Spray contractors and mid-sized farms need to treat wet, steep or soaked fields where a tractor can't go. They buy from an agricultural dealer's catalogue and want a battery-powered spray quadcopter that one person can make ready by hand, without tools or loose pieces, and that two people can lift off a trailer.

It works from rough field edges in dust, drizzle and its own spray mist. Crop-protection liquids and liquid fertiliser reach every outside surface. Refilling and changing the battery happen many times a day, often in gloves, and the operator must know how much liquid is left.

Buyers already own 18-cell packs of 66.6 V and 30 Ah, and the aircraft must take them. A pack weighs 14.1 kg and measures 237.5 × 333 × 175 mm, with a blade connector underneath at one short end. Spray tips must be the common quarter-turn flat-fan kind used on ground sprayers.

The maker builds small series of farm machinery, 200 of these a year. Dedicated tooling is possible only for pieces that are large or that repeat within each aircraft.

| Need | Target or limit |
|---|---|
| Spray load | 49 L, 49.9 kg |
| Greatest lift | 490 N from each rotor |
| Hover with full load, one pack | 0.13 h |
| Empty mass with battery | 49.9 kg |
| Spray rate, all nozzles | at least 12 L/min |
| Pressure in spray lines | up to 4.5 bar |
| Width and length over turning propellers | at most 3.3 m |
| Stowed width and length, without propeller blades | at most 1.3 m |
| Height of the filler's mouth above ground | at most 0.8 m |
| Protection against dust and water | IP55 |

---

**Lift, and the propellers that fit in 3.3 m**

I start with energy. The pack holds 66.6 V × 30 Ah = 2.0 kWh. My running total of pieces comes to about 55.1 kg with the battery, and wires and hoses add 1.6 kg, so I size for 106.6 kg at take-off, not for the 99.8 kg that the brief's figures add up to. Each rotor then hovers at 261 N.

Propellers of 1,422 mm sweep 1.59 m² each. The ideal power is 261^1.5 / √(2 × 1.225 × 1.59) = 2.1 kW a rotor. If 65 % of the battery's power reaches the air, the aircraft draws about 13.2 kW, and 0.13 h takes 1.7 kWh. Propellers of 1.2 m would need 13.2 × 1,422/1,200 = 15.6 kW and empty the pack completely. Two of 1.6 m side by side, with the same gap, span 3.3 m and leave no slack. At 1,422 mm, with rotors 1,527 mm apart, the discs clear each other by 105 mm.

The motors drive directly, without gears to seal. At an estimated 1,830 rpm, hovering takes about 15.5 N m against 16 N m rated. Full lift takes 15.5 × 490/261 = 29 N m against a peak of 32. The hover margin is thin and has to be measured, and it is the excess mass that uses it up. Each shaft runs in two sealed 6003 bearings. The lower one takes the 490 N of thrust, against some 1.5 kN that this size may carry axially.

**Tank below, battery above**

The liquid is the heaviest item and changes during flight, so it belongs near the middle. A tank of this height, 370 mm, standing on the frame would put the filler above 1.08 m. I hang it underneath, and its filler neck comes up behind the rear beam at 652 mm. The neck opens in the highest ceiling, so no air is trapped, and the sump sits at the lowest point. Four 50 kg load cells carry the tank and tell the operator what is left. It is rotomoulded HDPE: seamless, resistant to the liquids, and suited to 200 a year.

That frees the top for the battery, which drops into a well in the middle of the frame. Water that enters around the pack drains through the tray below. The well is sealed to tray and cover, so this water stays away from the electronics. A sprung catch and a turn button hold the pack down.

**A frame that resists twist**

Four rectangular tubes, 60 × 25 × 3 mm, form a square with milled sockets at its corners. Steering in yaw twists each beam with up to 160 N m, by my estimate. In the closed section that is 160,000 / (2 × 22 × 57 × 3) = 21 MPa. An open channel of the same size would see about 500 MPa, more than 6061-T6 can bear. The sockets' wings plug into the beams, with a dowel and four screws at each joint.

The carrying handles stand 62 mm outside the square, because a pressure hose runs up the tank behind each of them. At 34 mm the hose would leave a gloved hand about 26 mm; here it leaves about 54 mm.

**Arms that thrust holds shut**

Stowing decides the arms. If they folded down at the corner sockets, 310 mm from the centre, the rotor's axis would hang 770 mm below a pin only 654 mm above ground. I put the joint 608 mm out, which leaves 471 mm beyond it.

Full lift bends the joint with 490 × 0.471 = 231 N m. With the pin on top, arms would fold up, and a hand latch below would have to hold about 3.2 kN. With the pin 31 mm under the tube's axis, thrust presses the stop faces together. The latch on top then only holds the arm up at rest and on landing. Its roller passes centre by 5° and draws the faces together with some 600 N. Acting 73 mm above the pin, that is 44 N m, against about 22 N m from the weight of the arm's outer part. A landing harder than about 2 g can part the faces for a moment; the latch must be sized for that. A sprung catch at the lever's tip keeps it from opening by accident.

The tubes are carbon fibre, 50 mm outside, with 2 mm walls inboard and 1.5 mm outboard. At the outer rivet in the corner socket the moment is at most 490 × 0.724 = 355 N m, or about 110 MPa on the net section. The holes' edges see several times that, so the supplier must prove the drilled laminate. The hinge halves are milled from 7075-T6. A clip under each motor snaps over a landing leg when the arm is down.

**Spray under the rotors**

One boom as wide as my outermost nozzles, 1.74 m, would exceed the stowed limit and need folding joints of its own. I put a short bar with two nozzles under each motor, where it folds with the arm and sprays into the downwash. Eight quarter-turn 110-04 tips at 12 L/min pass 1.5 L/min each, which needs about 2.7 bar. One 7.6 L/min pump is too small, so two are screwed to the tank's front. A diaphragm valve in each bar stops drips. The 12 mm hoses pass beside the fold pins, where folding hardly changes their length.

**Power and wiring**

Hovering draws about 180 A at the brief's mass and 200 A at mine, 50 A an arm, and each arm has an 80 A slow fuse. The supply leads and a screened throttle lead run inside the arm, with slack at the fold. The flight controller is screwed down over the front beam, at the edge of a deck in the nose, under the sealed cover. The pumps, the speed controllers, radars and camera are bought units.

Motors that start during refilling or folding could maim someone. Both satellite receivers on the cover therefore have a sealed safety button, and the one beside the pack is about 0.3 m from the filler. Held down for a second, either button makes the flight controller block all four throttle signals. Each change of the pack restarts the controller, so it also starts blocked, and only holding a button down again frees the motors. The controller reads the buttons only while the motors stand still, so no fault in them can cut the motors in flight.

**How the pieces are made**

At 200 aircraft a year I machine most of the metal: sockets, hinges, levers and hubs are milled, beams sawn and drilled in jigs. The motor mount repeats four times, so it gets its own extrusion. The landing hoops are 6063-T6 tube, bent soft and then aged. Spray bars, clips, pod guards and the nose are moulded. Cover and well are vacuum-formed, and the two battery guides are printed.

**Assembly and service**

The frame is dowelled and screwed first. Tray, electrics, well and nose follow, then the tank with its pumps, and the landing gear. Each arm is built on the bench with its motor and wires, then riveted and clamped into its socket, where it gets its guard, spray bar and propeller. Cover and battery go on last. Four thumb screws free the cover. The sump lies 46 mm behind the crossbar, so its cap and filter come straight out.

**Check against the brief**

- Spray load: met by estimate; the tank encloses about 51.6 L against 49. To be confirmed by filling.
- Lift of 490 N a rotor: to be tested; the motor's peak torque covers it by about a tenth, but at some 2,510 rpm that is 7.6 kW from a 7.5 kW motor, which its supplier must clear first. At 106.6 kg it gives 1.87 times the weight.
- Hover for 0.13 h: to be tested; the sum leaves 14 % of the pack, before pumps and electronics take their share.
- Empty mass: missed, at about 56.7 kg against 49.9. Two people lift some 28 kg each, or 21 kg with the battery out.
- Spray rate: not shown. The pumps' ratings add up to 15.2 L/min, but their flow at 2.7 bar plus losses must be read from their curve, then tested through the hoses.
- Pressure: the pumps are rated at 4.5 bar; bars and joints are to be proof-tested.
- Size over propellers: met, 2.95 m.
- Stowed size: met, 1.18 m across the hubs against 1.3. With blades left on it is larger, and still to be measured.
- Filler: met, 652 mm against 800.
- IP55: to be tested. The motors are open for cooling, with only varnished windings and the bearings' lips against water. The windings must be potted, and the pack's contacts in the wet well gasketed, before the test.
- Sprayed liquids: not shown outside the tank; the ASA, polycarbonate and metal pieces must be soaked in them.
- Ready by hand: no tools needed, but the filler cap comes off loose; its tether isn't in the model yet.
- Buyers' packs: guides and well leave 1 mm; the connector is to be tried.

Some weak spots remain. A quadcopter can't fly on after losing a rotor. There is no stop button on the aircraft: a radio command cuts the motors, and lifting the pack out isolates it. Nobody can reach the pack between turning propellers, so the flight controller also stops them if the radio link drops while they idle and the height radar shows that the aircraft stands. The blades' stiffness and freedom from flutter rest on an estimate that their supplier must confirm.
Because a lost rotor brings the aircraft down, the flight controller holds it to 5 m above ground and 7 m/s. When a motor's report fails, or its current no longer fits the throttle as after a lost blade, and the aircraft tips, it cuts all four motors within 0.25 s; a test with the aircraft tied down must confirm that time before the first flight. Until the cut, three rotors at full lift can add 0.25 × 3 × 490/56.7 = 6.5 m/s to the empty aircraft. Thrown in the worst direction down a slope of 1 in 2, it covers 2.4 m before the cut and then 12.3 m/s × 2.12 s, 28.5 m in all. The flight boundary therefore keeps at least 35 m from people, the operator included, and may leave a strip unsprayed. On a slope of 1 in 2 only friction above 0.5 stops a sliding wreck, and wet grass may not give that, so on slopes nobody may stand below the flight area at all. A broken blade can fly farther; how far must be worked out before the boundary is set. These limits and cut-offs aren't in the model yet and must be programmed.

The model that follows still misses the empty mass, and that holds up its release. Ask the buyer: I find no cheap way to save 6.8 kg, so may the aircraft weigh 56.7 kg if its pack comes out before lifting?

design.py (build123d, millimetres) builds the pieces and their assembly, and ends with product, the parts list, where each made piece names the folder of its shop programs. Its other words: bodies: what moves as one, the first standing still; joins: how the copies of a body hold; joints: a tree, each at 0 in the pose drawn; after: joints that move first; holds_by: the pair that keeps a setting, or hand, or load; stops: copies that meet at the end of a range; followers: pushed along until they touch; springs: their two ends; order: each copy with the way it comes from, and how far; show: about six seconds of the product at work; comes_out: pulls right out; limbs: a latch, tab or flap that bends as part of its piece; carries: the load of its use; yearly: how many are made in a year; spec: the ratings, loads, sizes and flows of such a product; drives: what moves each axis; tools: tool points with their payload; balances: it walks, flies, swims or balances; harnesses: wires and cables with their ends, holds and runs, cut to length. Part 1 of 4:

FILE: design.py
"""Spray quadcopter, 49 L: four arms that fold down, a slung tank, two pumps and eight nozzles. The nose points to -y."""
from collections import namedtuple
from functools import cache
from math import asin, atan, cos, degrees, pi, radians, sin, sqrt, tan

from build123d import *


ADD, CUT, KEEP = Mode.ADD, Mode.SUBTRACT, Mode.INTERSECT
X, Y, Z = Vector(1, 0, 0), Vector(0, 1, 0), Vector(0, 0, 1)
SIDES = (-1, 1)
PITCH = {3: 0.5, 4: 0.7, 5: 0.8, 6: 1.0, 8: 1.25}  # ISO metric coarse
CLEAR = {3: 3.4, 4: 4.5, 5: 5.5, 6: 6.6, 8: 9.0}
RIVET_NUTS = {4: (6, 10), 5: (7, 13)}  # hole, length as set
LEAD_IN, EDGE_BREAK = 0.5, 0.5

# Skeleton. Arms 1 to 4: front left, front right, rear right, rear left. Radii count from the frame's middle.
ARM_ANGLES, QUARTERS = (225, 315, 45, 135), [(-1, -1), (1, -1), (1, 1), (-1, 1)]
ARM_Z, ROOT_R, FOLD_R, ROTOR_R = 685, 310, 608, 2159 / 2
FOLD_ANGLE, LATCH_ANGLE = 92.1, 32
PROP_ANGLES = (233, 325, 334, 207)
PROP_D, PROP_PITCH = 1422, 508

# Arm tubes and their clamps
TUBE_D, INNER_WALL, OUTER_WALL, TUBE_SEAT, SLEEVE_D = 50, 2, 1.5, 50.1, 56
INNER_TUBE_L, OUTER_TUBE_L = 290, 490
LUG_W, LUG_Z, KEEL_Z, CLAMP_Z = 16, -40, -29.5, -35
SLIT_W, SLIT_D, SLIT_Z = 2, 63, -51
RIVET_D, RIVET_HOLE = 4, 4.1

# Frame
FRAME, BEAM_L, BEAM_H, BEAM_W, BEAM_WALL = 243, 396, 60, 25, 3  # closed tubes: steering in yaw twists each with up to 160 N m
FRAME_LOW, FRAME_TOP = ARM_Z - BEAM_H / 2, ARM_Z + BEAM_H / 2
FLANGE_LINE = 230
BEAM_SCREWS = [(187, 15), (187, -15), (159, 21), (159, -21)]
DOWEL_X, DOWEL_D = 173, 8  # through both flanges of a beam and its wing: 4.8 kN at full thrust
WING_END, WING_T, CORNER_WALL, CORNER_FLOOR, CORNER_ROOM, REBATE_IN = 150, 18.7, 5, 6, 20, 212
ROOT_L, ROOT_CLAMPS, ROOT_SLIT_X, ROOT_BLEND = 64, (40, 54), 48, 8.5
ROOT_RIVETS, FLOOR_TIP = (18, 46), -52  # the rivets clock the arm and keep it in
GROMMET_SEAT, BUNDLE_D = 20, 12
TRAY_T, TRAY_NOTCH, TRAY_TAB, TRAY_EDGE, TRAY_CORNER = 2, 160, 70, 220.5, 380  # it laps under beams and corners all round
BEARER_Y, BEARER_W, BEARER_H, BEARER_WALL = -108, 20, 15, 1.5  # under the dock and the pack's front; the rear beam bears its back
TRAY_SIDE_SCREWS, TRAY_END_SCREWS = (-144, BEARER_Y, 0, -BEARER_Y, 144), (-55, 55)
HANDLE_X, HANDLE_Z, HANDLE_D, HANDLE_WALL, HANDLE_L = 305, 580, 25, 1.5, 280  # room for a gloved hand beside the pressure hose
STRUT_Y, STRUT_T, STRUT_SCREWS = 130, 10, (667, 683)

# Landing gear
LEG_R, LEG_LEAN, LEG_D, LEG_WALL, FOOT_R, ARCH_ANGLE = 298, 19, 40, 1.5, 105, 30
CUP_D, CUP_SEAT, CUP_L, CUP_CAP, CUP_LUG, CUP_CLAMP_Z, CUP_CLAMPS, CUP_SLIT = 46, 40.1, 50, 12, -35, -30.5, (33, 44), (40, -46)
CUP_SCREWS = [(1, 0), (-9.5, 0), (-20, 0)]
HOOP_TILT = degrees(atan(tan(radians(LEG_LEAN)) / sqrt(2)))
LEG_SPLAY = degrees(asin(sin(radians(LEG_LEAN)) / sqrt(2)))
HOOP_H = (FRAME_LOW - LEG_D / 2) / cos(radians(HOOP_TILT))
LEG_L = (HOOP_H - FOOT_R * (1 + sin(radians(LEG_SPLAY)))) / cos(radians(LEG_SPLAY))
FOOT_X = LEG_R / sqrt(2) + HOOP_H * sin(radians(HOOP_TILT))
FOOT_Y = LEG_R / sqrt(2) + LEG_L * sin(radians(LEG_SPLAY)) - FOOT_R * cos(radians(LEG_SPLAY))
FOOT_BEND = 90 + LEG_SPLAY + ARCH_ANGLE
RISE_L = (FOOT_Y - 2 * FOOT_R * sin(radians(ARCH_ANGLE))) / cos(radians(ARCH_ANGLE))
ARCH_H = 2 * FOOT_R * (1 - cos(radians(ARCH_ANGLE))) + RISE_L * sin(radians(ARCH_ANGLE))
LEG_WAY = Vector(-sin(radians(LEG_SPLAY)), 0, -cos(radians(LEG_SPLAY)))
LEG_START = Vector(-LEG_R / sqrt(2), 0, HOOP_H) + LEG_WAY * CUP_CAP
BAR_Z = LEG_D / 2 + ARCH_H * cos(radians(HOOP_TILT))
STUB_X = FOOT_X - ARCH_H * sin(radians(HOOP_TILT)) - LEG_D / 2 - 0.15
BAR_D, BAR_WALL, BAR_L = 20, 1.5, 632
STUB_SEAT, STUB_SPIGOT, STUB_COLLAR, STUB_L, STUB_BOLT = 12, 3, 4, 26, 11

# Fold joint; x from its faces, z from the tube's axis
HALF_L, TUBE_STOP, THROAT_D, HALF_BLEND = 75, 8, 44, 6.5
HALF_RIVETS, HALF_CLAMPS, HALF_SLIT_X = (25, 55), (52, 65), 60
PIVOT_Z, PIVOT_D, BUSH_D, KNUCKLE_R, KNUCKLE_L, KNUCKLE_W, FORK_W, FORK_GAP, FORK_DEPTH = -31, 8, 10, 7.5, 16, 24, 48, 24.2, 9
HOOK_X, HOOK_TOP, HOOK_RAMP, POST_W, POST_END, POST_TOP, POST_R = (-16, -4), 44.5, 10, 14, 19, 36, 5.5
LEVER_AT, GRIP_END, LEVER_END = (2, 43), -33, -89
LEVER_W, LEVER_GAP, GRIP_W, LEVER_ROOF, LEVER_POCKET, LATCH_PIN_D, LATCH_PLAY = 24, 14.4, 18, 49.5, -28, 5, 0.03
# The lever's roller runs over the hook's round nose and stops past centre, drawing the stop faces together with some 600 N.
ROLLER_D, ROLLER_R, ROLLER_DIP, HOOK_R, PAST_CENTRE = 8, 21.5, 10, 5, 5
LATCH_DRAW = 0.13  # the pins' play and the stretch; rollers are ground in steps of 0.05 to set it and to take up wear
HOOK_REACH = ROLLER_R * cos(radians(PAST_CENTRE)) - sqrt((ROLLER_D / 2 + HOOK_R - LATCH_DRAW) ** 2 - (ROLLER_R * sin(radians(PAST_CENTRE))) ** 2)
ROLLER_AT, HOOK_AT = ((LEVER_AT[0] - r * cos(radians(dip)), LEVER_AT[1] - r * sin(radians(dip))) for r, dip in ((ROLLER_R, ROLLER_DIP), (HOOK_REACH, ROLLER_DIP - PAST_CENTRE)))
# The lever's tip is a safety catch that snaps under the keeper; lifting the tip frees it.
SAFETY_AT, SAFETY_W, SAFETY_GAP, SAFETY_FLOOR, SAFETY_ANGLE = (-83, 35), 10, 10.6, -78.4, 24.5
KEEPER_END, KEEPER_W, KEEPER_Z = -84, 8, (28.5, 31)
SAFETY_SEAT, SAFETY_SPRING_D, SAFETY_WIRE, SAFETY_SPRING_L, SAFETY_FREE = (-81.8, 41), 3, 0.5, 14, 15.8
SPRING_X, SPRING_Z, SPRING_D, SPRING_WIRE, SPRING_L, SPRING_FREE = 13, 31, 6, 0.8, 20, 24
HOSE_TIE_R, HOSE_CLIP_R, REDUCER_R, HOSE_Z = 490, 700, 868, -36

# Motor pod; x from the rotor's axis, z from the tube's axis
MOUNT_X, MOUNT_W, MOUNT_TOP, MOUNT_T, MOUNT_LUG_W, MOUNT_LOW = (-128, 32), 92, 33, 6, 36, -36
MOUNT_CLAMPS, MOUNT_CLAMP_Z, MOUNT_RIVET_X, WIRE_WAY_X, WIRE_WAY_D = (-112, -75, 0), -31.5, -60, -108, 24
MOTOR_SCREWS = [(40 * cos(radians(a)), 40 * sin(radians(a))) for a in (60, 120, 240, 300)]
GUARD_ROWS = [(-31, 67), (2, 85.5), (45, 84), (57, 76)]  # height, half width across the twelve flats
GUARD_BOX = [(-31, -116, 36), (2, -126, 57), (32.5, -125, 56)]  # height, inboard end, half width
GUARD_WAY = [(-40, 178, 44), (-12, 179, 58), (20, 180, 62)]  # height, length, width; its sides lean 3.5 degrees or more, as core and cavity shut on them
GUARD_SCREW = (-28, 73, 30)
ESC_X, ESC_L, ESC_W, ESC_SEAMS, ESC_ROOF, ESC_TOP, ESC_BEVEL = -101, 50, 116, (36, 54), 67, 73, 5
ESC_FIN_PITCH, ESC_FIN_GAP, ESC_GAPS, ESC_SCREW = 9, 6.5, 9, (-16, 50)
ESC_FEET, GLAND_D, GLAND_H = [(x, y) for x in (-13, 13) for y in (-37, 37)], 22, 2
PHASE_Z, BULLET_D, PHASES = 50, 6, {"U": (-14, 270), "V": (0, 40), "W": (14, 90)}  # socket's y, and the angle at which the lead leaves the stator
LENS_W, LENS_H, LENS_T, LENS_WALL, LENS_Z, LENS_SCREW_Y = 62, 26, 6, 2, 52, 24

# Motor except the bell
BEARING_D, SHAFT_D, BEARING_W, BEARING_Z = 35, 17, 10, (43, 84)  # 6003
BEARING_SEAT = BEARING_D - 0.02  # N7
CARRIER_FOOT_D, CARRIER_FOOT_TOP, CARRIER_WAIST, CARRIER_LEDGE_D, CARRIER_LEDGE_Z, CARRIER_BORE = 94, 43, 44, 100, 68, 31
STATOR_D, STATOR_BORE, STATOR_Z, SLOTS, MAGNETS = 134, 96, (70, 94), 36, 42
BELL_D, RING_BORE, RING_Z, BELL_RIM, BELL_TOP, BELL_TOP_D = 147, 141, (61, 101), 107, 112, 130
BELL_BOSS_D, BELL_SPIGOT_Z, BELL_ROOM_D, BELL_CEILING, VENTS, VENT_R, VENT_L, VENT_W, VENT_FLOOR = 52, 97, 136, 109, 12, 67, 20, 5, 103
COLLAR_D, SHAFT_HEAD, END_WASHER_T = 22, 3, 3
SHAFT_PRESS, BOND = 0.06, 0.08  # the shaft's interference in the bell; the play for retaining compound under stator and magnet ring

# Propeller
HUB_T, HUB_D, HUB_END_D, HUB_PCD, BLADE_PIVOT = 11, 50, 38, 36, 42
ROOT_D, ROOT_T, SHIM_T, BLADE_BUSH_D, YOKE_T = 40, 16, 1, 18, 5  # the stout bush keeps the blade's flapping moment off its screw
THRUST_WASHER = (HUB_END_D, BLADE_BUSH_D, 1)  # spreads the disc spring's rim over the shim
DISC_SPRING, DISC_GAP = (35.5, 18.3, 0.9, 2.05), 1.6  # DIN 2093 C 35.5: 600 N at this height
BLADE_CONE = 1  # lets the centrifugal pull relieve the neck
SHANK_ROWS = [(0, 39, 15.6, 0), (22, 36, 15.6, 0), (44, 26, 13, 0.6), (66, 14, 7, 1.5)]  # the solid root runs out into the aerofoil: from the pivot, width, thickness, rise
BLADE_Z = BELL_TOP + HUB_T + SHIM_T + ROOT_T / 2
YOKE_Z = BLADE_Z + ROOT_T / 2 + SHIM_T + THRUST_WASHER[2] + DISC_GAP
# Closed carbon skins, 3 thick at the neck to 0.7 at the tip: 270 N m/rad in pitch, and free of flutter to 3700 rpm
BLADE_ROWS = [(47, 32, 14, 0), (66, 42, 14, 0), (82, 53, 14, 4), (110, 72, 13.5, 13), (160, 102, 13, 19), (220, 116, 12.5, 18),  # radius, chord, thickness, angle
              *[(r, c, t, degrees(atan(PROP_PITCH / (2 * pi * r)))) for r, c, t in
                [(300, 112, 11.5), (400, 98, 10), (500, 82, 8.2), (600, 64, 6.2), (670, 46, 4.4), (PROP_D / 2, 22, 2.2)]]]

# Spray bar and stowage clip
PLATE_X, PLATE_W, PLATE_T = (-70, 34), 42, 6
PLATE_SCREWS = [(x, y) for x in (-63, -8) for y in (-12, 12)]
PLATE_LOW = MOUNT_LOW - PLATE_T
STEM_X, STEM_D, STEM_SCREW, TEE_D, TEE_Z, BOOM_Z, BOOM_END, INLET_Z, INLET_END = -36, 16, 18, 26, (-70, -40), -59, 122, -18, 20
NOZZLE_X, VALVE_SCREW, NOZZLE_SCREW, BOSS_Y = 130, (14, -66.5), (117, -68), 8
CARTRIDGE_D, CARTRIDGE_L, CARTRIDGE_RIM, SPIGOT_D, CORD, SMALL_RING, LARGE_RING = 12, 12, 2, 10.6, 1.5, 8, 17
NOZZLE_RING_X, VALVE_RING_Z = -12, (2.8, 31)
CLIP_X, CLIP_DROP, CLIP_T, CLIP_WALL, CLIP_BORE, CLIP_OVAL, CLIP_MOUTH, CLIP_SCREW, CLIP_FOOT = 16, 114, 12, 4.5, 40.5, 4, 31, 11.5, 3  # 32 N pull it off the leg

# Tank
TANK_X, TANK_FRONT, TANK_REAR, TANK_TOP, TANK_WALL, TANK_EDGE = 208, -170, 172, 620, 4.5, 14
TANK_KNEE_FRONT, TANK_KNEE_REAR, TANK_LOW, SUMP_FLAT, KEEL_X, PANEL_X, PANEL_STEP = 316, 350, 250, 58, 43, 107, 5
SPOUT_X, SPOUT_END, SPOUT_TOP, SPOUT_LOW = 120, 385, TANK_TOP + 4, (390, 500)  # the highest ceiling, so that no air is trapped
FILLER_Y, FILLER_D, FILLER_TOP, FILLER_BORE = 312, 110, SPOUT_TOP + 28, 96
FILLER_VENT = 6  # lets air in as fast as both pumps draw
SUMP_D, SUMP_Z, SUMP_BORE, SEAL_T, NECK_STEP, TANK_BLEND = 92, TANK_LOW - 24, 78, 1.7, 8, 3
SUMP_Y = 46  # behind the crossbar, which the elbow clears as the cap is unscrewed
RAIL_X, RAIL_W, RAIL_T, RAIL_L, RAIL_SCREWS = 152, 25, 8, 480, (-135, -45, 45, 135)
BOSS_D, BOSS_T, BOSS_SEAT = 40, 3, 16
CELL_SCREWS, CELL_CABLES, CELL_CABLE_HOLE = (88, 102), [(-53, -137), (53, -137), (147, 148), (147, 172)], 14
PUMP_X, PUMP_Y, PUMP_FOOT_X, PUMP_FOOT_Z, PORT_X, PORT_Y, PORT_Z, NUT_Z = 51, -212, 40, (326, 396), 64, 23, 303, (248, 281)
PUMP_SOCKET_Z = 312.5
SPARE_INSERTS = [(x, z) for x in (-150, 150) for z in (330, 402)]
INSERT_D, INSERT_L, INSERT_RIM = 8, 8, 1
POCKET_D, POCKET_L = 7.2, 11  # blind, for self-tapping inserts in place of moulded-in ones
PIPE_Z, METER_Y, METER_X, TEE_X, METER_CABLE = 642, (40, 80), 55, 180, (144, -62)

# Nose, cover and what they hide
NOSE_FRONT, NOSE_X, NOSE_LOW, NOSE_KNEE, NOSE_CHIN, NOSE_WALL, FACET = -355, 135, 571, 595, 16, 2.5, 442
NOSE_BACK, NOSE_FLARE, NOSE_DRAFT = -246, 691, 1
NOSE_LIP = 190  # the lip's ends reach under the cover's seal
FLARE_BLEND, FLARE_CORE_BLEND = 1.5, 3.5  # where the flares leave the side walls, outside and inside
GATE_AT, GATE_RELIEF = (-20, -284), 9  # the stub of the nose's sprue stands free in a hole of the chin plate, which the height radar covers
CRADLE_T, CRADLE_Z, CRADLE_SCREWS = 3, (598, 622), [(x, 610) for x in (-110, -80, 80, 110)]
NOSE_SCREWS = [(x, ARM_Z + z) for x in (-118, 118) for z in (-15, 15)]
RADAR_X, RADAR_Y, RADAR_Z, RADAR_SCREWS = 131, (-233, -177), (434, 596), [(-210, 492), (-210, 560)]
CHIN_T, CHIN_SCREWS = 3, [(-86, -300), (-86, -270), (12, -322), (12, -270)]
ALTIMETER_AT, GIMBAL_AT, CAMERA_Z, GIMBAL_TOP = (-40, -296), (68, -295), 450, 549
DAMPERS = [(GIMBAL_AT[0] + x, GIMBAL_AT[1] + y) for x in (-28, 28) for y in (-16, 20)]
PUMP_CABLE_AT, PUMP_CABLE_X, PUMP_CABLE_Z, PUMP_CABLE_HOLE, RADAR_CABLE_AT = (110, -258), 72, 695, 9, (0, 634)
COVER_X, COVER_LEAN, COVER_TOP, COVER_BROW, COVER_SLOPE, COVER_WALL, COVER_EDGE = 243, 6, 796, 768, 10, 2.1, 6
COVER_SEAL, COVER_GAP = (5, 2), 1.4
SHOULDER_X, SHOULDER_Y, SHOULDER_TOP = (160, 223), 172, 820
PILLARS = [(x, y) for x in (-200, 200) for y in (-145, 145)]
PILLAR_D, PILLAR_L = 10, SHOULDER_TOP - COVER_WALL - FRAME_LOW
ANTENNAS = [(0, -292, 786), (186, 60, SHOULDER_TOP)]
PACK, PACK_Y, HATCH = (237.5, 333, 175), 45, (272, 350)
GUIDE_X, GUIDE_SCREWS, GUIDE_W, GUIDE_FOOT = PACK[0] / 2 + 0.5, (-46, -20, 20, 46), 10, 14
WELL_H, WELL_FOOT, WELL_WALL, WELL_LIP = COVER_TOP - COVER_WALL - COVER_GAP - FRAME_LOW, (2 * (GUIDE_X + GUIDE_W) + 1, PACK[1] + 1), 2, 2.5  # it walls the pack off from the electrics
HORN_Y, HORN_T, HORN_W, HORN_H = 31, 5, HATCH[0] / 2 - GUIDE_X - 0.5, 206  # ramped posts that lead the pack past catch and lock
CATCH_ROOT, CATCH_W, CATCH_T, CATCH_HOOK, CATCH_Z, CATCH_ANGLE = 104, 56, 4.5, 5.5, PACK[2] + 0.6, 4.8
LOCK_X, LOCK_L, LOCK_W, LOCK_T, LOCK_SEAT = 8.5, 48, 14, 6, 14
LOCK_SPRING, LOCK_GAP = (10, 5.2, 0.4, 0.7), 0.5  # DIN 2093 B 10: 190 N at this height
PDB, PDB_Y, PDB_Z = (220, 70, 2), -181, FRAME_LOW + 8
PDB_SCREWS = [(x, y) for x in (-66, 66) for y in (-30, 30)]
PDB_BARE = 8  # no copper on any layer within this circle round a mounting screw
LUG_X, LUG_ROWS = 96, (8.5, 25.5)  # plus and minus of each arm
LUGS = [(a * LUG_X, b * y) for a, b in QUARTERS for y in LUG_ROWS]
FUSE_PITCH, FUSE_T, LUG_T = 30, 0.8, 1
FUSE_FEET = [(a * (LUG_X - FUSE_PITCH), b * LUG_ROWS[0]) for a, b in QUARTERS]
TERMINAL_D, TERMINAL_H, TERMINAL_HOLE = {5: 11, 6: 16}, 8, 6.4  # soldered in, so that no screw presses on laminate
TERMINAL_TOP = PDB_Z + PDB[2] + TERMINAL_H
BUS_X, BUS_Y, BUS_W, BUS_T = 14, (-157, -135), 20, 3
DOCK_W, DOCK_H = 84, TERMINAL_TOP - FRAME_LOW
HUB_BOARD, HUB_BOARD_SCREWS = (90, 40, 1.6), [(-40, 0), (40, 0)]
BOARD_CORNER, HUB_PORTS = 5, [(x, y) for y in (12, -12) for x in (-24, -8, 8, 24)]
HUB_RAILS, CELL_RAIL = ["+12V", *[f"+12V_{fuse}" for fuse in range(1, 8)]], "+12V_CELL"  # a hub's inlet and outlets; the front load cells
DECK_T, DECK_SCREWS, DECK_WINDOW = 2, (-138, -42, 42, 138), (88, -280, 44, 36)
HUBS = [(0, -262, FRAME_TOP + DECK_T + 6, 0), (172, -45, FRAME_LOW + 6, 90)]
PILOT, PILOT_AT, PILOT_EAR = (66, 44, 18), (0, -218), 2  # screwed down on the front beam
RADIO_AT, CONVERTER_AT, MODULE, MODULE_AT = (-98, -268), (-165, -50), (44, 26, 14), (100, -233)
TRAY_TIES = {"arm 3 front": (176, -145, 40, 12), "arm 3 rear": (186, 122, 90, 12), "arm 4 front": (-176, -145, 140, 12), "arm 4 rear": (-186, 122, 90, 12),  # x, y, angle, bundle
             "cell 3": (145, 60, 90, 4), "cell 4": (157, 46, 90, 4), "side receiver": (174, 46, 90, 4), "side hub": (108, -135, 0, 5.5), "converter": (-108, -135, 0, 5.5)}
UNDER_TIES, TIE_MOUNT_H = {"flowmeter": (75, -91, 0, 4), "hose 1": (-160, 12, 0, 12), "hose 2": (160, 12, 0, 12)}, 3.5
DECK_TIES = {"receiver": (130, -280, 90, 4)}


# Features

Bore = namedtuple("Bore", "at way d depth kind", defaults=["drilled"])  # kind: drilled, reamed, tapped (through) or blind (tapped)


def block(x0, x1, y0, y1, z0, z1, mode=ADD):
    with Locations(((x0 + x1) / 2, (y0 + y1) / 2, (z0 + z1) / 2)):
        Box(abs(x1 - x0), abs(y1 - y0), abs(z1 - z0), mode=mode)


def rod(at, way, d, length, mode=ADD, end_d=None):
    with Locations(Plane(at, z_dir=way)):
        if end_d is None:
            Cylinder(d / 2, length, align=(Align.CENTER, Align.CENTER, Align.MIN), mode=mode)
        else:
            Cone(d / 2, end_d / 2, length, align=(Align.CENTER, Align.CENTER, Align.MIN), mode=mode)


def outline(points):
    """A closed sketch through (u, v) or (u, v, corner radius)."""
    with BuildSketch() as sketch:
        with BuildLine():
            Polyline([p[:2] for p in points], close=True)
        make_face()
        for u, v, radius in (p for p in points if len(p) == 3):
            fillet(sketch.vertices().sort_by_distance((u, v, 0))[0], radius)
    return sketch.sketch


def panel(w, h, radius=0, at=(0, 0)):
    with BuildSketch() as sketch:
        with Locations(at):
            RectangleRounded(w, h, radius) if radius else Rectangle(w, h)
    return sketch.sketch


def flats(across, count=6):
    with BuildSketch() as sketch:
        RegularPolygon(across / 2, count, major_radius=False, rotation=180 / count)
    return sketch.sketch


def mirrored(points):
    """Half an outline on +v, and its mirror image."""
    return [*points, *[(p[0], -p[1], *p[2:]) for p in reversed(points)]]


def along_x(sketch, x0, x1, mode=ADD):
    extrude(Plane.YZ.offset(x0) * sketch, x1 - x0, dir=X, mode=mode)


def along_y(sketch, y0, y1, mode=ADD):
    extrude(Plane.XZ.offset(-y0) * sketch, y1 - y0, dir=Y, mode=mode)


def along_z(sketch, z0, z1, mode=ADD):
    extrude(Plane.XY.offset(z0) * sketch, z1 - z0, dir=Z, mode=mode)


def stacked(rows, mode=ADD):
    """A ruled loft through (height, sketch)."""
    loft([Plane.XY.offset(z) * sketch for z, sketch in rows], ruled=True, mode=mode)


def turned(profile, mode=ADD, at=Location()):
    """A revolve about z of (diameter, z)."""
    revolve(at * (Plane.XZ * outline([(d / 2, *rest) for d, *rest in profile])), Axis.Z.located(at), mode=mode)


def drill(bores):
    for b in bores:
        rod(b.at, b.way, b.d, b.depth, CUT)
        if b.kind == "blind":
            rod(b.at, b.way, b.d - PITCH[b.d], b.depth + 2 * PITCH[b.d], CUT)


def faceted(facets, edge, inset=0):
    """A convex body behind facets (point, outward normal), its edges rounded; inset gives the room inside a wall."""
    with BuildPart() as body:
        Box(2000, 2000, 2000)
        for at, normal in facets:
            split(bisect_by=Plane(at, z_dir=normal).offset(-edge), keep=Keep.BOTTOM)
        offset(amount=edge - inset, kind=Kind.ARC)
    return body.part


def both_sides(facets):
    return [((s * x, y, z), (s * a, b, c)) for (x, y, z), (a, b, c) in facets for s in SIDES]


def sleeve(d, blend, *ribs):
    """A round section with ribs (width, height above or below the axis) blended into it."""
    with BuildSketch() as sketch:
        Circle(d / 2)
        for width, height in ribs:
            with Locations((0, height / 2)):
                Rectangle(width, abs(height))
        fillet([v for v in sketch.vertices() if abs(Vector(v).length - d / 2) < 1e-4 and abs(v.Y) > 1], blend)
    return sketch.sketch


def sectors(inner_d, outer_d, spoke, radius):
    """Six windows between spokes."""
    with BuildSketch() as sketch:
        Circle(outer_d / 2)
        Circle(inner_d / 2, mode=CUT)
        for angle in (0, 60, 120):
            Rectangle(outer_d + 2, spoke, rotation=angle, mode=CUT)
        fillet(sketch.vertices(), radius)
    return sketch.sketch


def tie_slots(ties, thickness):
    with BuildSketch() as sketch:
        for x, y, angle, d in ties.values():
            with Locations(Location((x, y), angle)), GridLocations(0, d + 3, 1, 2):
                SlotOverall(6, 3.2)
    along_z(sketch.sketch, 0, thickness, CUT)


def slit(x, z):
    rod((x, -SLIT_W / 2, z), Y, SLIT_D, SLIT_W, CUT)


def clamp_bores(places, z, width=LUG_W):
    return [b for x in places for b in (Bore((x, width / 2, z), -Y, CLEAR[4], width / 2), Bore((x, 0, z), -Y, 4, width / 2, "tapped"))]


def rivet_bores(places, d):
    return [Bore((x, s * d / 2, 0), Y * -s, RIVET_HOLE, 5) for x in places for s in SIDES]


def down(places, z, d, depth, kind="drilled"):
    return [Bore((x, y, z), -Z, d, depth, kind) for x, y in places]


def up(places, z, d, depth, kind="drilled"):
    return [Bore((x, y, z), Z, d, depth, kind) for x, y in places]


def diagonal(x, y):
    """A point of the frame's plan, along and across an arm from its root."""
    return (x + y) / sqrt(2) - ROOT_R, (y - x) / sqrt(2)


@cache
def ring(outer_d, inner_d, height):
    with BuildPart() as part:
        turned([(inner_d, 0), (outer_d, 0), (outer_d, height), (inner_d, height)])
    return part.part


def pipe(d, wall, x0, x1, bores=()):
    with BuildPart() as part:
        rod((x0, 0, 0), X, d, x1 - x0)
        rod((x0, 0, 0), X, d - 2 * wall, x1 - x0, CUT)
        drill(bores)
    return part.part


# Frame and landing gear

WEB = FRAME - BEAM_WALL
CORNER_FACE = WEB * sqrt(2) - ROOT_R
WING_Z = BEAM_H / 2 - BEAM_WALL - 0.15
LEG_SCREWS = [(LEG_R - ROOT_R + x, y) for x, y in CUP_SCREWS]
CORNER_BORES = [*clamp_bores(ROOT_CLAMPS, CLAMP_Z), Bore((0, 0, 0), -X, GROMMET_SEAT, CORNER_WALL), *up(LEG_SCREWS, -BEAM_H / 2, CLEAR[6], CORNER_FLOOR),
                *[Bore((diagonal(x, WEB)[0], s * diagonal(x, WEB)[1], z), Vector(-1, -s, 0).normalized(), 6, 11, "blind") for x, z in BEAM_SCREWS for s in SIDES],
                *down([diagonal(DOWEL_X, FLANGE_LINE), diagonal(FLANGE_LINE, DOWEL_X)], WING_Z, DOWEL_D, 2 * WING_Z, "reamed"),
                *down([(x, 0) for x in ROOT_RIVETS], SLEEVE_D / 2, RIVET_HOLE, 5)]


@cache
def make_corner_socket():
    wing_tip, wing_heel, inside = diagonal(WING_END, WEB), diagonal(WING_END, WEB - WING_T), CORNER_FACE - WING_T * sqrt(2)
    beam_end = ROOT_R * sqrt(2) - WEB
    with BuildPart() as part:
        along_x(sleeve(SLEEVE_D, ROOT_BLEND, (LUG_W, LUG_Z)), 0, ROOT_L)
        along_y(outline([(-1, -BEAM_H / 2), (24, -BEAM_H / 2, ROOT_BLEND), (34, LUG_Z), (34, -45), (-1, -45)]), -20, 20, CUT)
        along_z(outline(mirrored([(0, CORNER_FACE), wing_tip, wing_heel, (wing_heel[0], 22, 8.5), (FLOOR_TIP, 14)])), -BEAM_H / 2, BEAM_H / 2)
        along_z(outline(mirrored([(-CORNER_WALL, CORNER_ROOM, 8.5), (inside - CORNER_ROOM, CORNER_ROOM), (-60, inside + 60)])), CORNER_FLOOR - BEAM_H / 2, BEAM_H, CUT)
        for s in SIDES:  # the wings plug into the beams
            low = [diagonal(beam_end, 260), (*diagonal(beam_end, REBATE_IN), 5.5), diagonal(120, REBATE_IN), diagonal(120, 260)]
            along_z(outline([(u, s * v, *r) for u, v, *r in low]), -BEAM_H, -WING_Z, CUT)
            along_z(outline([(u, s * v) for u, v, *r in low]), WING_Z, BEAM_H, CUT)
        rod((0, 0, 0), X, TUBE_SEAT, ROOT_L, CUT)
        rod((ROOT_L, 0, 0), -X, TUBE_SEAT + 2 * LEAD_IN, LEAD_IN, CUT, TUBE_SEAT)
        slit(ROOT_SLIT_X, SLIT_Z)
        drill(CORNER_BORES)
    return part.part


def screw_way(x, z, d):
    """A screw's hole in a beam's outer wall, and the way for its head and key through the inner one."""
    return Bore((x, 0, z - ARM_Z), Y, CLEAR[d], BEAM_WALL), Bore((x, BEAM_W, z - ARM_Z), -Y, 2 * d + 1, BEAM_WALL)


FLANGE_IN = FRAME - FLANGE_LINE
BEAM_BORES = [Bore((s * x, 0, z), Y, CLEAR[6], BEAM_WALL) for x, z in BEAM_SCREWS for s in SIDES]
DOWEL_BORES = down([(s * DOWEL_X, FLANGE_IN) for s in SIDES], BEAM_H / 2, DOWEL_D, BEAM_H, "reamed")
REAR_BEAM_BORES = [*BEAM_BORES, *DOWEL_BORES, *up([(s * x, FLANGE_IN) for x in CELL_SCREWS for s in SIDES], -BEAM_H / 2, RIVET_NUTS[5][0], BEAM_WALL),
                   *up([(x, FLANGE_IN) for x in TRAY_END_SCREWS], -BEAM_H / 2, RIVET_NUTS[4][0], BEAM_WALL)]
END_BEAM_BORES = [*REAR_BEAM_BORES, *[b for x, z in NOSE_SCREWS for b in screw_way(x, z, 4)], Bore((PUMP_CABLE_X, 0, PUMP_CABLE_Z - ARM_Z), Y, PUMP_CABLE_HOLE, BEAM_W),
                  *down([(x, FLANGE_IN) for x in DECK_SCREWS], BEAM_H / 2, RIVET_NUTS[4][0], BEAM_WALL)]
SIDE_BEAM_BORES = [*BEAM_BORES, *DOWEL_BORES, *[b for z in STRUT_SCREWS for s in SIDES for b in screw_way(s * STRUT_Y, z, 5)],
                   *up([(x, FLANGE_IN) for x in TRAY_SIDE_SCREWS], -BEAM_H / 2, RIVET_NUTS[4][0], BEAM_WALL)]


def beam_notch(s):
    """Room in the inner wall for a corner socket's floor."""
    top = CORNER_FLOOR + 1 - BEAM_H / 2
    return outline([(s * (WING_END - 3), -BEAM_H), (s * (WING_END - 3), top, 3.5), (s * BEAM_L, top), (s * BEAM_L, -BEAM_H)])


def beam(bores):
    with BuildPart() as part:
        along_x(panel(BEAM_W, BEAM_H, at=(BEAM_W / 2, 0)), -BEAM_L / 2, BEAM_L / 2)
        along_x(panel(BEAM_W - 2 * BEAM_WALL, BEAM_H - 2 * BEAM_WALL, at=(BEAM_W / 2, 0)), -BEAM_L / 2, BEAM_L / 2, CUT)
        for s in SIDES:
            along_y(beam_notch(s), BEAM_W - BEAM_WALL - 0.2, BEAM_W, CUT)
        drill(bores)
    return part.part


@cache
def make_end_beam():
    return beam(END_BEAM_BORES)


@cache
def make_rear_beam():  # it walls the electrics off from the weather, so every hole in it takes a fastener
    return beam(REAR_BEAM_BORES)


@cache
def make_side_beam():
    return beam(SIDE_BEAM_BORES)


TRAY_SCREWS = [*[(s * FLANGE_LINE, y) for s in SIDES for y in TRAY_SIDE_SCREWS], *[(x, s * FLANGE_LINE) for s in SIDES for x in TRAY_END_SCREWS]]
GUIDE_FEET = [(s * (GUIDE_X + GUIDE_W / 2), PACK_Y + y) for s in SIDES for y in GUIDE_SCREWS]
DOCK_SCREWS = [(s * 34, BEARER_Y) for s in SIDES]
BEARER_SCREWS = [*DOCK_SCREWS, *[(s * FLANGE_LINE, BEARER_Y) for s in SIDES]]
BEARER_BORES = [*down(BEARER_SCREWS, 0, CLEAR[4], BEARER_WALL), *up(BEARER_SCREWS, -BEARER_H, 9, BEARER_WALL)]
METER_SCREWS = [(0, METER_Y[0] - 24), (0, METER_Y[1] + 24)]
TEE_SCREWS = [(s * (TEE_X + 14), METER_Y[1] + y) for s in SIDES for y in (-10, 10)]
HUB_POSTS = [(Pos(x, y, z) * Rot(0, 0, turn) * Pos(*p)).position for x, y, z, turn in HUBS for p in HUB_BOARD_SCREWS]
TRAY_WINDOWS = [(s * x, y, w, 84) for s in SIDES for x, y, w in ((70, -42, 98), (62, 162, 84))]  # they drain the battery's well


@cache
def make_battery_tray():
    mid = TRAY_CORNER / 2
    round_leg = [(mid + 6.5, mid - 6.5), (mid, mid - 13), (mid - 13, mid), (mid - 6.5, mid + 6.5)]
    quarter = [(FRAME, TRAY_NOTCH, 4), (TRAY_CORNER - TRAY_NOTCH, TRAY_NOTCH, 4), *[(x, y, 1.5) for x, y in round_leg], (TRAY_CORNER - TRAY_EDGE, TRAY_EDGE, 4),
               (TRAY_TAB + 8, TRAY_EDGE, 4), (TRAY_TAB, FRAME, 4)]
    with BuildPart() as part:
        along_z(outline(mirrored([*quarter, *[(-x, y, r) for x, y, r in reversed(quarter)]])), 0, TRAY_T)
        with GridLocations(2 * FRAME, 2 * STRUT_Y, 2, 2):
            Box(34, STRUT_T + 2, 2 * TRAY_T, mode=CUT)
        for x, y, w, h in TRAY_WINDOWS:
            along_z(panel(w, h, 10, (x, y)), 0, TRAY_T, CUT)
        drill(up([*TRAY_SCREWS, *GUIDE_FEET, *DOCK_SCREWS, *PILLARS, *METER_SCREWS], 0, CLEAR[4], TRAY_T))
        drill(up([*CELL_CABLES, METER_CABLE], 0, CELL_CABLE_HOLE, TRAY_T))
        drill(up([*TEE_SCREWS, *[(x, PDB_Y + y) for x, y in PDB_SCREWS], *[(p.X, p.Y) for p in HUB_POSTS[2:]]], 0, CLEAR[3], TRAY_T))
    return part.part


@cache
def make_battery_bearer():
    middle = (BEARER_Y, -BEARER_H / 2)
    with BuildPart() as part:
        along_x(panel(BEARER_W, BEARER_H, at=middle), -FRAME, FRAME)
        chamfer(part.edges().filter_by(Axis.X, reverse=True), EDGE_BREAK)
        along_x(panel(BEARER_W - 2 * BEARER_WALL, BEARER_H - 2 * BEARER_WALL, at=middle), -FRAME, FRAME, CUT)
        drill(BEARER_BORES)
    return part.part


def well_form(grow, low=0):
    """The pack's room, which flares to the hatch, and the flange for the seal."""
    flange = [size + 2 * (WELL_LIP + COVER_SEAL[0]) for size in HATCH]
    with BuildPart() as part:
        stacked([(z, panel(*[foot + (top - foot) * z / WELL_H + 2 * grow for foot, top in zip(WELL_FOOT, HATCH)], 8 + grow)) for z in (low, WELL_H - grow)])
        mouth = part.edges().group_by(Axis.Z)[-1]
        along_z(panel(*flange), WELL_H - grow, WELL_H + 10)
        fillet([part.edges().sort_by_distance(edge @ 0.5)[0] for edge in mouth], WELL_LIP - grow)
    return part.part


@cache
def make_battery_well():
    with BuildPart() as part:
        add(well_form(WELL_WALL))
        add(well_form(0), mode=CUT)
        block(-DOCK_W / 2 - 0.2, DOCK_W / 2 + 0.2, 0, -200, 0, DOCK_H + 0.2, CUT)
    return part.part


def guide():
    """Two horns on a foot, whose backs lean on the well."""
    with BuildPart() as part:
        along_z(panel(GUIDE_W, 2 * GUIDE_SCREWS[-1] + 12, 2, (GUIDE_W / 2, 0)), 0, GUIDE_FOOT)
        for s in SIDES:
            along_y(outline([(0, 0), (GUIDE_W, 0), (HORN_W, WELL_H), (HORN_W, HORN_H), (HORN_W - 2, HORN_H), (0, HORN_H - 22)]), *sorted((s * HORN_Y, s * (HORN_Y + HORN_T))))
        drill(up([(GUIDE_W / 2, y) for y in GUIDE_SCREWS], 0, 3.2, GUIDE_FOOT - 2))
    return part.part


@cache
def make_plain_guide():
    with BuildPart() as part:
        add(guide())
        block(0, HORN_W, -HORN_Y, HORN_Y, CATCH_Z - LOCK_SEAT, CATCH_Z)
        drill(down([(LOCK_X, 0)], CATCH_Z, 5.2, LOCK_SEAT))
    return part.part


@cache
def make_locking_guide():
    with BuildPart() as part:
        add(guide())
        block(0, GUIDE_W + 3, -HORN_Y, HORN_Y, CATCH_ROOT - 14, CATCH_ROOT)
        along_y(outline([(0, CATCH_ROOT), (CATCH_T, CATCH_ROOT), (CATCH_T, CATCH_Z + 8), (12, CATCH_Z + 21), (10, CATCH_Z + 22),  # a thumb frees it with about 20 N
                         (-CATCH_HOOK, CATCH_Z + 2), (-CATCH_HOOK, CATCH_Z), (0, CATCH_Z)]), -CATCH_W / 2, CATCH_W / 2)
    return part.part


LOCK_BORES = up([(0, 0)], 0, 5.2, LOCK_T)


@cache
def make_battery_lock():  # a turn button, balanced so that shaking can't turn it
    with BuildPart() as part:
        along_z(panel(LOCK_L, LOCK_W, 6), 0, LOCK_T)
        drill(LOCK_BORES)
    return part.part


STRUT_BORES = [Bore((FRAME - HANDLE_X, z - HANDLE_Z, STRUT_T / 2), X, 5, 10, "tapped") for z in STRUT_SCREWS]


@cache
def make_handle_strut():
    x, z = FRAME - HANDLE_X, FRAME_LOW - 0.2 - HANDLE_Z
    with BuildPart() as part:
        along_z(outline([(14, 8), (x + 10, z + 2, 10), (x + 10, z + 38, 3), (x, z + 38), (x, z), (x - 16, z), (x - 16, z - 8, 4), (-15, -6)]), 0, STRUT_T)
        rod((0, 0, 0), Z, 34, STRUT_T)
        rod((0, 0, 0), Z, HANDLE_D + 0.3, STRUT_T, CUT)
        drill(STRUT_BORES)
    return part.part


@cache
def make_handle():
    return pipe(HANDLE_D, HANDLE_WALL, -HANDLE_L / 2, HANDLE_L / 2)


CUP_TOP = Plane(Rot(0, LEG_LEAN - 90, 0))
CUP_TOP_BORES = [*down(CUP_SCREWS[:2], 0, 6, 17.5, "tapped"), *down(CUP_SCREWS[2:], 0, 6, 12, "blind")]
CUP_BORES = [*clamp_bores(CUP_CLAMPS, CUP_CLAMP_Z), *[b._replace(at=CUP_TOP.from_local_coords(b.at), way=-CUP_TOP.z_dir) for b in CUP_TOP_BORES]]


@cache
def make_leg_socket():
    with BuildPart() as part:
        along_x(sleeve(CUP_D, ROOT_BLEND, (LUG_W, CUP_LUG)), -20, CUP_L)
        split(bisect_by=CUP_TOP, keep=Keep.BOTTOM)
        rod((CUP_CAP, 0, 0), X, CUP_SEAT, CUP_L, CUT)
        rod((CUP_L, 0, 0), -X, CUP_SEAT + 2 * LEAD_IN, LEAD_IN, CUT, CUP_SEAT)
        slit(*CUP_SLIT)
        drill(CUP_BORES)
    return part.part


STUB_WAY = Vector(0, cos(radians(HOOP_TILT)), sin(radians(HOOP_TILT)))
HOOP_BORES = [Bore(Z * ARCH_H + STUB_WAY * (LEG_D / 2 + 0.5), -STUB_WAY, STUB_SEAT, 9)]


@cache
def make_skid_hoop():
    with BuildPart() as part:
        with BuildLine(Plane.XZ) as path:
            edge = PolarLine((LEG_START.X, LEG_START.Z), LEG_L - CUP_CAP, -90 - LEG_SPLAY)
            for angle, length in ((FOOT_BEND, RISE_L), (-2 * ARCH_ANGLE, RISE_L), (FOOT_BEND, LEG_L - CUP_CAP)):
                start, way = edge @ 1, edge % 1
                centre = start + way.rotate(Axis.Y, -90 if angle > 0 else 90) * FOOT_R
                arc = ThreePointArc(*[centre + (start - centre).rotate(Axis.Y, -angle * f) for f in (0, 0.5, 1)])
                edge = Line(arc @ 1, arc @ 1 + (arc % 1) * length)
        with BuildSketch(Plane(LEG_START, z_dir=LEG_WAY)):
            Circle(LEG_D / 2)
            Circle(LEG_D / 2 - LEG_WALL, mode=CUT)
        sweep(path=path.line)
        drill(HOOP_BORES)
    return part.part


STUB_PLUG = BAR_D - 2 * BAR_WALL - 0.3
STUB_PROFILE = [(STUB_PLUG - 2, STUB_L), (STUB_PLUG, STUB_L - 1), (STUB_PLUG, STUB_COLLAR), (BAR_D, STUB_COLLAR), (BAR_D, 0), (STUB_SEAT - 0.1, 0), (STUB_SEAT - 0.1, -STUB_SPIGOT)]
STUB_BORES = [Bore((0, -STUB_PLUG / 2, STUB_BOLT), Y, CLEAR[4], STUB_PLUG)]
BAR_BORES = [Bore((s * (STUB_X - STUB_BOLT), -BAR_D / 2, 0), Y, CLEAR[4], BAR_D) for s in SIDES]


def spindle(profile, bores=()):
    with BuildPart() as part:
        turned([(0, profile[0][1]), *profile, (0, profile[-1][1])])
        drill(bores)
    return part.part


@cache
def make_crossbar_stub():
    return spindle(STUB_PROFILE, STUB_BORES)


@cache
def make_crossbar():
    return pipe(BAR_D, BAR_WALL, -BAR_L / 2, BAR_L / 2, BAR_BORES)


# Arms

POD_X = ROTOR_R - FOLD_R
INNER_TUBE_BORES = [*rivet_bores([-x for x in HALF_RIVETS], TUBE_D), *down([(ROOT_R - FOLD_R + x, 0) for x in ROOT_RIVETS], TUBE_D / 2, RIVET_HOLE, 5)]
OUTER_TUBE_BORES = [*rivet_bores([*HALF_RIVETS, POD_X + MOUNT_RIVET_X], TUBE_D), *down([(POD_X + WIRE_WAY_X, 0)], TUBE_D / 2, WIRE_WAY_D, 10),
                    *up([(HOSE_CLIP_R - FOLD_R, 0)], -TUBE_D / 2, RIVET_HOLE, 5)]


@cache
def make_inner_tube():
    return pipe(TUBE_D, INNER_WALL, -TUBE_STOP - INNER_TUBE_L, -TUBE_STOP, INNER_TUBE_BORES)


@cache
def make_outer_tube():
    return pipe(TUBE_D, OUTER_WALL, TUBE_STOP, TUBE_STOP + OUTER_TUBE_L, OUTER_TUBE_BORES)


def hinge_sleeve(s, *ribs):
    along_x(sleeve(SLEEVE_D, HALF_BLEND, (LUG_W, LUG_Z), *ribs), *sorted((0, s * HALF_L)))
    along_y(outline([(0, PIVOT_Z - KNUCKLE_R), (s * KNUCKLE_L, PIVOT_Z - KNUCKLE_R), (s * KNUCKLE_L, KEEL_Z, 4.5), (s * 36, KEEL_Z, 4.5), (s * 46, LUG_Z), (s * 46, -45), (0, -45)]),
            -20, 20, CUT)


def hinge_bore(s):
    rod((s * TUBE_STOP, 0, 0), X * s, TUBE_SEAT, HALF_L, CUT)
    rod((s * HALF_L, 0, 0), X * -s, TUBE_SEAT + 2 * LEAD_IN, LEAD_IN, CUT, TUBE_SEAT)
    rod((0, 0, 0), X * s, THROAT_D, TUBE_STOP, CUT)
    slit(s * HALF_SLIT_X, SLIT_Z)


INNER_HINGE_BORES = [*clamp_bores([-x for x in HALF_CLAMPS], CLAMP_Z), *rivet_bores([-x for x in HALF_RIVETS], SLEEVE_D),
                     Bore((0, KNUCKLE_W / 2, PIVOT_Z), -Y, BUSH_D, KNUCKLE_W, "reamed")]
OUTER_HINGE_BORES = [*clamp_bores(HALF_CLAMPS, CLAMP_Z), *rivet_bores(HALF_RIVETS, SLEEVE_D), Bore((0, FORK_W / 2, PIVOT_Z), -Y, PIVOT_D, FORK_W, "reamed"),
                     Bore((LEVER_AT[0], POST_W / 2, LEVER_AT[1]), -Y, LATCH_PIN_D, POST_W, "reamed"), *down([(SPRING_X, 0)], POST_TOP, SPRING_D + 1, POST_TOP - SPRING_Z, "flat")]


def hook_relief():
    """What is cut from the hook's side view: round its nose, and the throat below."""
    nose = Vector(HOOK_AT)
    way = Vector(-HOOK_R, 0).rotate(Axis.Z, 32)
    with BuildSketch() as sketch:
        with Locations(nose + way):
            Rectangle(10, 10, align=(Align.MAX, Align.MIN))
        with Locations(nose):
            Circle(HOOK_R, mode=CUT)
        with Locations(nose + way * 2):
            Circle(HOOK_R)
    return sketch.sketch


@cache
def make_inner_hinge():
    with BuildPart() as part:
        hinge_sleeve(-1, (KEEPER_W, HOOK_TOP))
        split(bisect_by=Plane.XY.offset(KEEPER_Z[1]), keep=Keep.BOTTOM)
        block(KEEPER_END, -HALF_L, -KEEPER_W / 2, KEEPER_W / 2, *KEEPER_Z)
        along_x(sleeve(SLEEVE_D, HALF_BLEND, (KNUCKLE_W, PIVOT_Z - KNUCKLE_R)), -KNUCKLE_L, 0)
        along_x(sleeve(SLEEVE_D, HALF_BLEND, (POST_W, HOOK_TOP)), *HOOK_X)
        along_y(outline([(HOOK_X[1], HOOK_TOP - HOOK_RAMP), (HOOK_X[1], HOOK_TOP), (HOOK_X[1] - HOOK_RAMP, HOOK_TOP)]), -POST_W, POST_W, CUT)
        along_y(hook_relief(), -POST_W, POST_W, CUT)
        rod((0, -KNUCKLE_W / 2, PIVOT_Z), Y, 2 * KNUCKLE_R, KNUCKLE_W)
        for s in SIDES:
            rod((0, s * KNUCKLE_W / 2, PIVOT_Z), Y * s, 2 * KNUCKLE_R + 1, 20, CUT)
        hinge_bore(-1)
        drill(INNER_HINGE_BORES)
    return part.part


@cache
def make_outer_hinge():
    (x, z), r = LEVER_AT, POST_R
    with BuildPart() as part:
        hinge_sleeve(1)
        along_x(sleeve(SLEEVE_D, HALF_BLEND, (FORK_W, PIVOT_Z - KNUCKLE_R)), 0, KNUCKLE_L)
        along_x(sleeve(SLEEVE_D, HALF_BLEND, (POST_W, POST_TOP)), 0, POST_END)
        along_y(outline([(x - r, POST_TOP), (x - r, z + r, 0.5), (x + r, z + r, 5.4), (x + r, POST_TOP)]), -POST_W / 2, POST_W / 2)  # its corner stops the free lever
        rod((0, -FORK_W / 2, PIVOT_Z), Y, 2 * KNUCKLE_R, FORK_W)
        block(-10, FORK_DEPTH, -FORK_GAP / 2, FORK_GAP / 2, -45, -10, CUT)
        hinge_bore(1)
        drill(OUTER_HINGE_BORES)
    return part.part

LEVER_BORES = [*[Bore((x, LEVER_W / 2, z), -Y, LATCH_PIN_D, LEVER_W, "reamed") for x, z in (LEVER_AT, ROLLER_AT)],
               Bore((SAFETY_AT[0], GRIP_W / 2, SAFETY_AT[1]), -Y, RIVET_HOLE, GRIP_W), *up([(SPRING_X, 0)], LEVER_ROOF, SPRING_D + 1, SPRING_Z + SPRING_L - LEVER_ROOF, "flat"),
               Bore((SAFETY_FLOOR, 0, SAFETY_SEAT[1]), X, SAFETY_SPRING_D + 0.5, SAFETY_SEAT[0] + SAFETY_SPRING_L - SAFETY_FLOOR, "flat")]


@cache
def make_latch_lever():
    with BuildPart() as part:
        along_y(outline([(18, 53, 1), (-22, 53, 10), (LEVER_END, 43.5, 1), (LEVER_END, KEEPER_Z[1], 4), (-71, KEEPER_Z[1], 1), (-67, 36.5, 4.5), (-32, 41, 4.5), (-24, 34.5, 3),
                         (-10, 34.5, 3), (8, 38, 3), (18, 49)]), -LEVER_W / 2, LEVER_W / 2)
        for s in SIDES:
            block(-110, GRIP_END, s * GRIP_W / 2, s * LEVER_W, 20, 60, CUT)
        along_z(outline(mirrored([(20, LEVER_GAP / 2), (LEVER_POCKET, LEVER_GAP / 2, 4.5)])), 20, LEVER_ROOF, CUT)
        block(LEVER_END, SAFETY_FLOOR, -SAFETY_GAP / 2, SAFETY_GAP / 2, 20, 60, CUT)
        drill(LEVER_BORES)
    return part.part


@cache
def make_safety_catch():
    seat, nose = SAFETY_SEAT[0] - SAFETY_AT[0], KEEPER_END - SAFETY_AT[0] - 0.3
    under, over = KEEPER_Z[0] - SAFETY_AT[1] - 0.3, KEEPER_Z[1] - SAFETY_AT[1] + 0.3
    tab = [(-10.5, 7.2), (-21, 5.6), (-21, 4), (-10.5, 1.2)]
    with BuildPart() as part:
        along_y(outline([(4.3, -2.2), (4.3, 1.2), (3, 4.2), (seat, 4.2), (seat, 8.4), *tab, (-6, -4), (-5, -9.6, 1),
                         (nose, -9.6), (nose + 2.5, under - 0.6), (nose + 2.5, under), (nose, under), (nose, over), (0.8, over)]), -SAFETY_W / 2, SAFETY_W / 2)
        along_y(outline(tab), -GRIP_W / 2, GRIP_W / 2)
        rod((0, -SAFETY_W / 2, 0), Y, RIVET_D + 0.2, SAFETY_W, CUT)
    return part.part


def make_safety_spring():
    return ring(SAFETY_SPRING_D, SAFETY_SPRING_D - 2 * SAFETY_WIRE, SAFETY_SPRING_L)


def make_latch_roller():
    return ring(ROLLER_D, LATCH_PIN_D, POST_W)


FOLD_PIN_PROFILE = [(PIVOT_D - 1, FORK_W + 0.2), (PIVOT_D - 0.04, FORK_W - 0.3), (PIVOT_D - 0.04, 0), (11, 0), (11, -2)]
FOLD_PIN_BORES = down([(0, 0)], FORK_W + 0.2, 5, 12, "blind")
CLIP_GROOVE = (4, LEVER_W + 0.2, LEVER_W + 0.95)  # DIN 6799 4
LATCH_PIN_PROFILE = [(LATCH_PIN_D - 1, LEVER_W + 2.5), (LATCH_PIN_D - LATCH_PLAY, LEVER_W + 2), (LATCH_PIN_D - LATCH_PLAY, 0), (8.5, 0), (8.5, -1.5)]


@cache
def make_fold_pin():
    return spindle(FOLD_PIN_PROFILE, FOLD_PIN_BORES)


@cache
def make_latch_pin():
    d, z0, z1 = CLIP_GROOVE
    with BuildPart() as part:
        add(spindle(LATCH_PIN_PROFILE))
        turned([(d, z0), (9, z0), (9, z1), (d, z1)], CUT)
    return part.part


def make_latch_spring():
    return ring(SPRING_D, SPRING_D - 2 * SPRING_WIRE, SPRING_L)


# Motor pods

MOUNT_BORES = [*clamp_bores(MOUNT_CLAMPS, MOUNT_CLAMP_Z, MOUNT_LUG_W), *rivet_bores([MOUNT_RIVET_X], SLEEVE_D), *down(MOTOR_SCREWS, MOUNT_TOP, CLEAR[6], MOUNT_T),
               *down([(WIRE_WAY_X, 0)], MOUNT_TOP, WIRE_WAY_D, 14), *down([(ESC_X + x, y) for x, y in ESC_FEET], MOUNT_TOP, CLEAR[4], MOUNT_T),
               *up(PLATE_SCREWS, MOUNT_LOW, 4, 8, "blind"), *[Bore((GUARD_SCREW[0], s * MOUNT_W / 2, GUARD_SCREW[2]), Y * -s, 3, 10, "blind") for s in SIDES]]


def mount_section():
    with BuildSketch() as sketch:
        add(sleeve(SLEEVE_D, 2, (MOUNT_LUG_W, MOUNT_LOW), (MOUNT_LUG_W, MOUNT_TOP)))
        add(panel(MOUNT_W, MOUNT_T, 0.5, (0, MOUNT_TOP - MOUNT_T / 2)))
        Circle(TUBE_SEAT / 2, mode=CUT)
    return sketch.sketch


@cache
def make_motor_mount():
    with BuildPart() as part:
        along_x(mount_section(), *MOUNT_X)
        block(*MOUNT_X, -SLIT_W / 2, SLIT_W / 2, MOUNT_LOW, -20, CUT)
        drill(MOUNT_BORES)
    return part.part


def guard_room():
    """The guard's hollow, open at the top: motor well with room for the carrier's foot, seat of the mount's plate, and the way for tube and lugs."""
    with BuildPart() as part:
        turned([(0, MOUNT_TOP - 1), (CARRIER_FOOT_D + 2, MOUNT_TOP - 1), (CARRIER_FOOT_D + 3, 36), (138, 36), (140, 60), (0, 60)])
        stacked([(19, panel(180, MOUNT_W - 0.2, 3, (-55, 0))), (60, panel(182, MOUNT_W + 1.4, 3, (-55, 0)))])
        stacked([(z, panel(length, width, 3, (-56, 0))) for z, length, width in GUARD_WAY])
    return part.part


def guard_screw_way(s):
    x, y, z = GUARD_SCREW
    with BuildPart() as part:
        rod((x, s * y, z), Y * s, 10, 40, end_d=12)
        rod((x, s * y, z), Y * -s, 3.8, y - MOUNT_W / 2 + 1, end_d=3.2)
    return part.part


@cache
def make_pod_guard():
    with BuildPart() as part:
        stacked([(z, flats(2 * half, 12)) for z, half in GUARD_ROWS])
        split(bisect_by=Plane((GUARD_ROWS[1][1], 0, 0), z_dir=(3, 0, -4)), keep=Keep.BOTTOM)
        stacked([(z, panel(-30 - x, 2 * half, 5, ((x - 30) / 2, 0))) for z, x, half in GUARD_BOX])
        add([guard_room(), guard_screw_way(-1), guard_screw_way(1)], mode=CUT)
    return part.part


def board(size, screws):
    with BuildPart() as part:
        along_z(panel(*size[:2], BOARD_CORNER), 0, size[2])
        drill(up(screws, 0, 3.2, size[2]))
    return part.part


ESC_THREADS = [*up(ESC_FEET, MOUNT_TOP, 4, 8), *[Bore((-ESC_L / 2, s * LENS_SCREW_Y, LENS_Z), X, 3, 6) for s in SIDES],
               *[Bore((ESC_SCREW[0], s * ESC_W / 2, ESC_SCREW[1]), Y * -s, 3, 8) for s in SIDES]]


@cache
def make_speed_controller():
    with BuildPart() as part:
        along_z(panel(ESC_L, ESC_W, 6), MOUNT_TOP, ESC_TOP)
        chamfer(part.edges().group_by(Axis.Z)[-1], ESC_BEVEL)
        with Locations((0, 0, ESC_ROOF + 5)), GridLocations(0, ESC_FIN_PITCH, 1, ESC_GAPS):
            Box(ESC_L, ESC_FIN_GAP, 10, mode=CUT)
        with BuildSketch(*[Plane.XY.offset(z) for z in ESC_SEAMS]):
            Rectangle(ESC_L + 2, ESC_W + 2)
            RectangleRounded(ESC_L - 1.6, ESC_W - 1.6, 5.2, mode=CUT)
        extrude(amount=1, mode=CUT)
        for s in SIDES:
            along_y(outline([(-17, 58), (17, 58), (11, 66), (-11, 66)]), *sorted((s * (ESC_W / 2 - 1.5), s * ESC_W / 2)), CUT)
        rod((WIRE_WAY_X - ESC_X, 0, MOUNT_TOP), -Z, GLAND_D, GLAND_H)
        drill([*ESC_THREADS, *[Bore((ESC_L / 2, y, PHASE_Z), -X, BULLET_D, 12) for y, _ in PHASES.values()]])
    return part.part


def lens_form(inset, low=0):
    with BuildPart() as part:
        stacked([(z, panel(LENS_W - 2 * inset - z / 12, LENS_H - 2 * inset - z / 12, 5 - inset)) for z in (low, LENS_T - inset)])
    return part.part


@cache
def make_lamp_cover():
    with BuildPart() as part:
        add(lens_form(0))
        fillet(part.edges().group_by(Axis.Z)[-1], 1.5)
        add(lens_form(LENS_WALL), mode=CUT)
        for s in SIDES:
            rod((s * LENS_SCREW_Y, 0, 0), Z, 6, LENS_T - 1, end_d=6.4)
            rod((s * LENS_SCREW_Y, 0, 0), Z, CLEAR[3], LENS_T, CUT)
    return part.part


CARRIER_BORES = up(MOTOR_SCREWS, MOUNT_TOP, 6, CARRIER_FOOT_TOP - MOUNT_TOP, "tapped")
CARRIER_SEAT = [(STATOR_BORE - 1, STATOR_Z[1]), (STATOR_BORE - BOND, STATOR_Z[1] - 1), (STATOR_BORE - BOND, STATOR_Z[0]), (CARRIER_LEDGE_D, STATOR_Z[0]), (CARRIER_LEDGE_D, CARRIER_LEDGE_Z)]
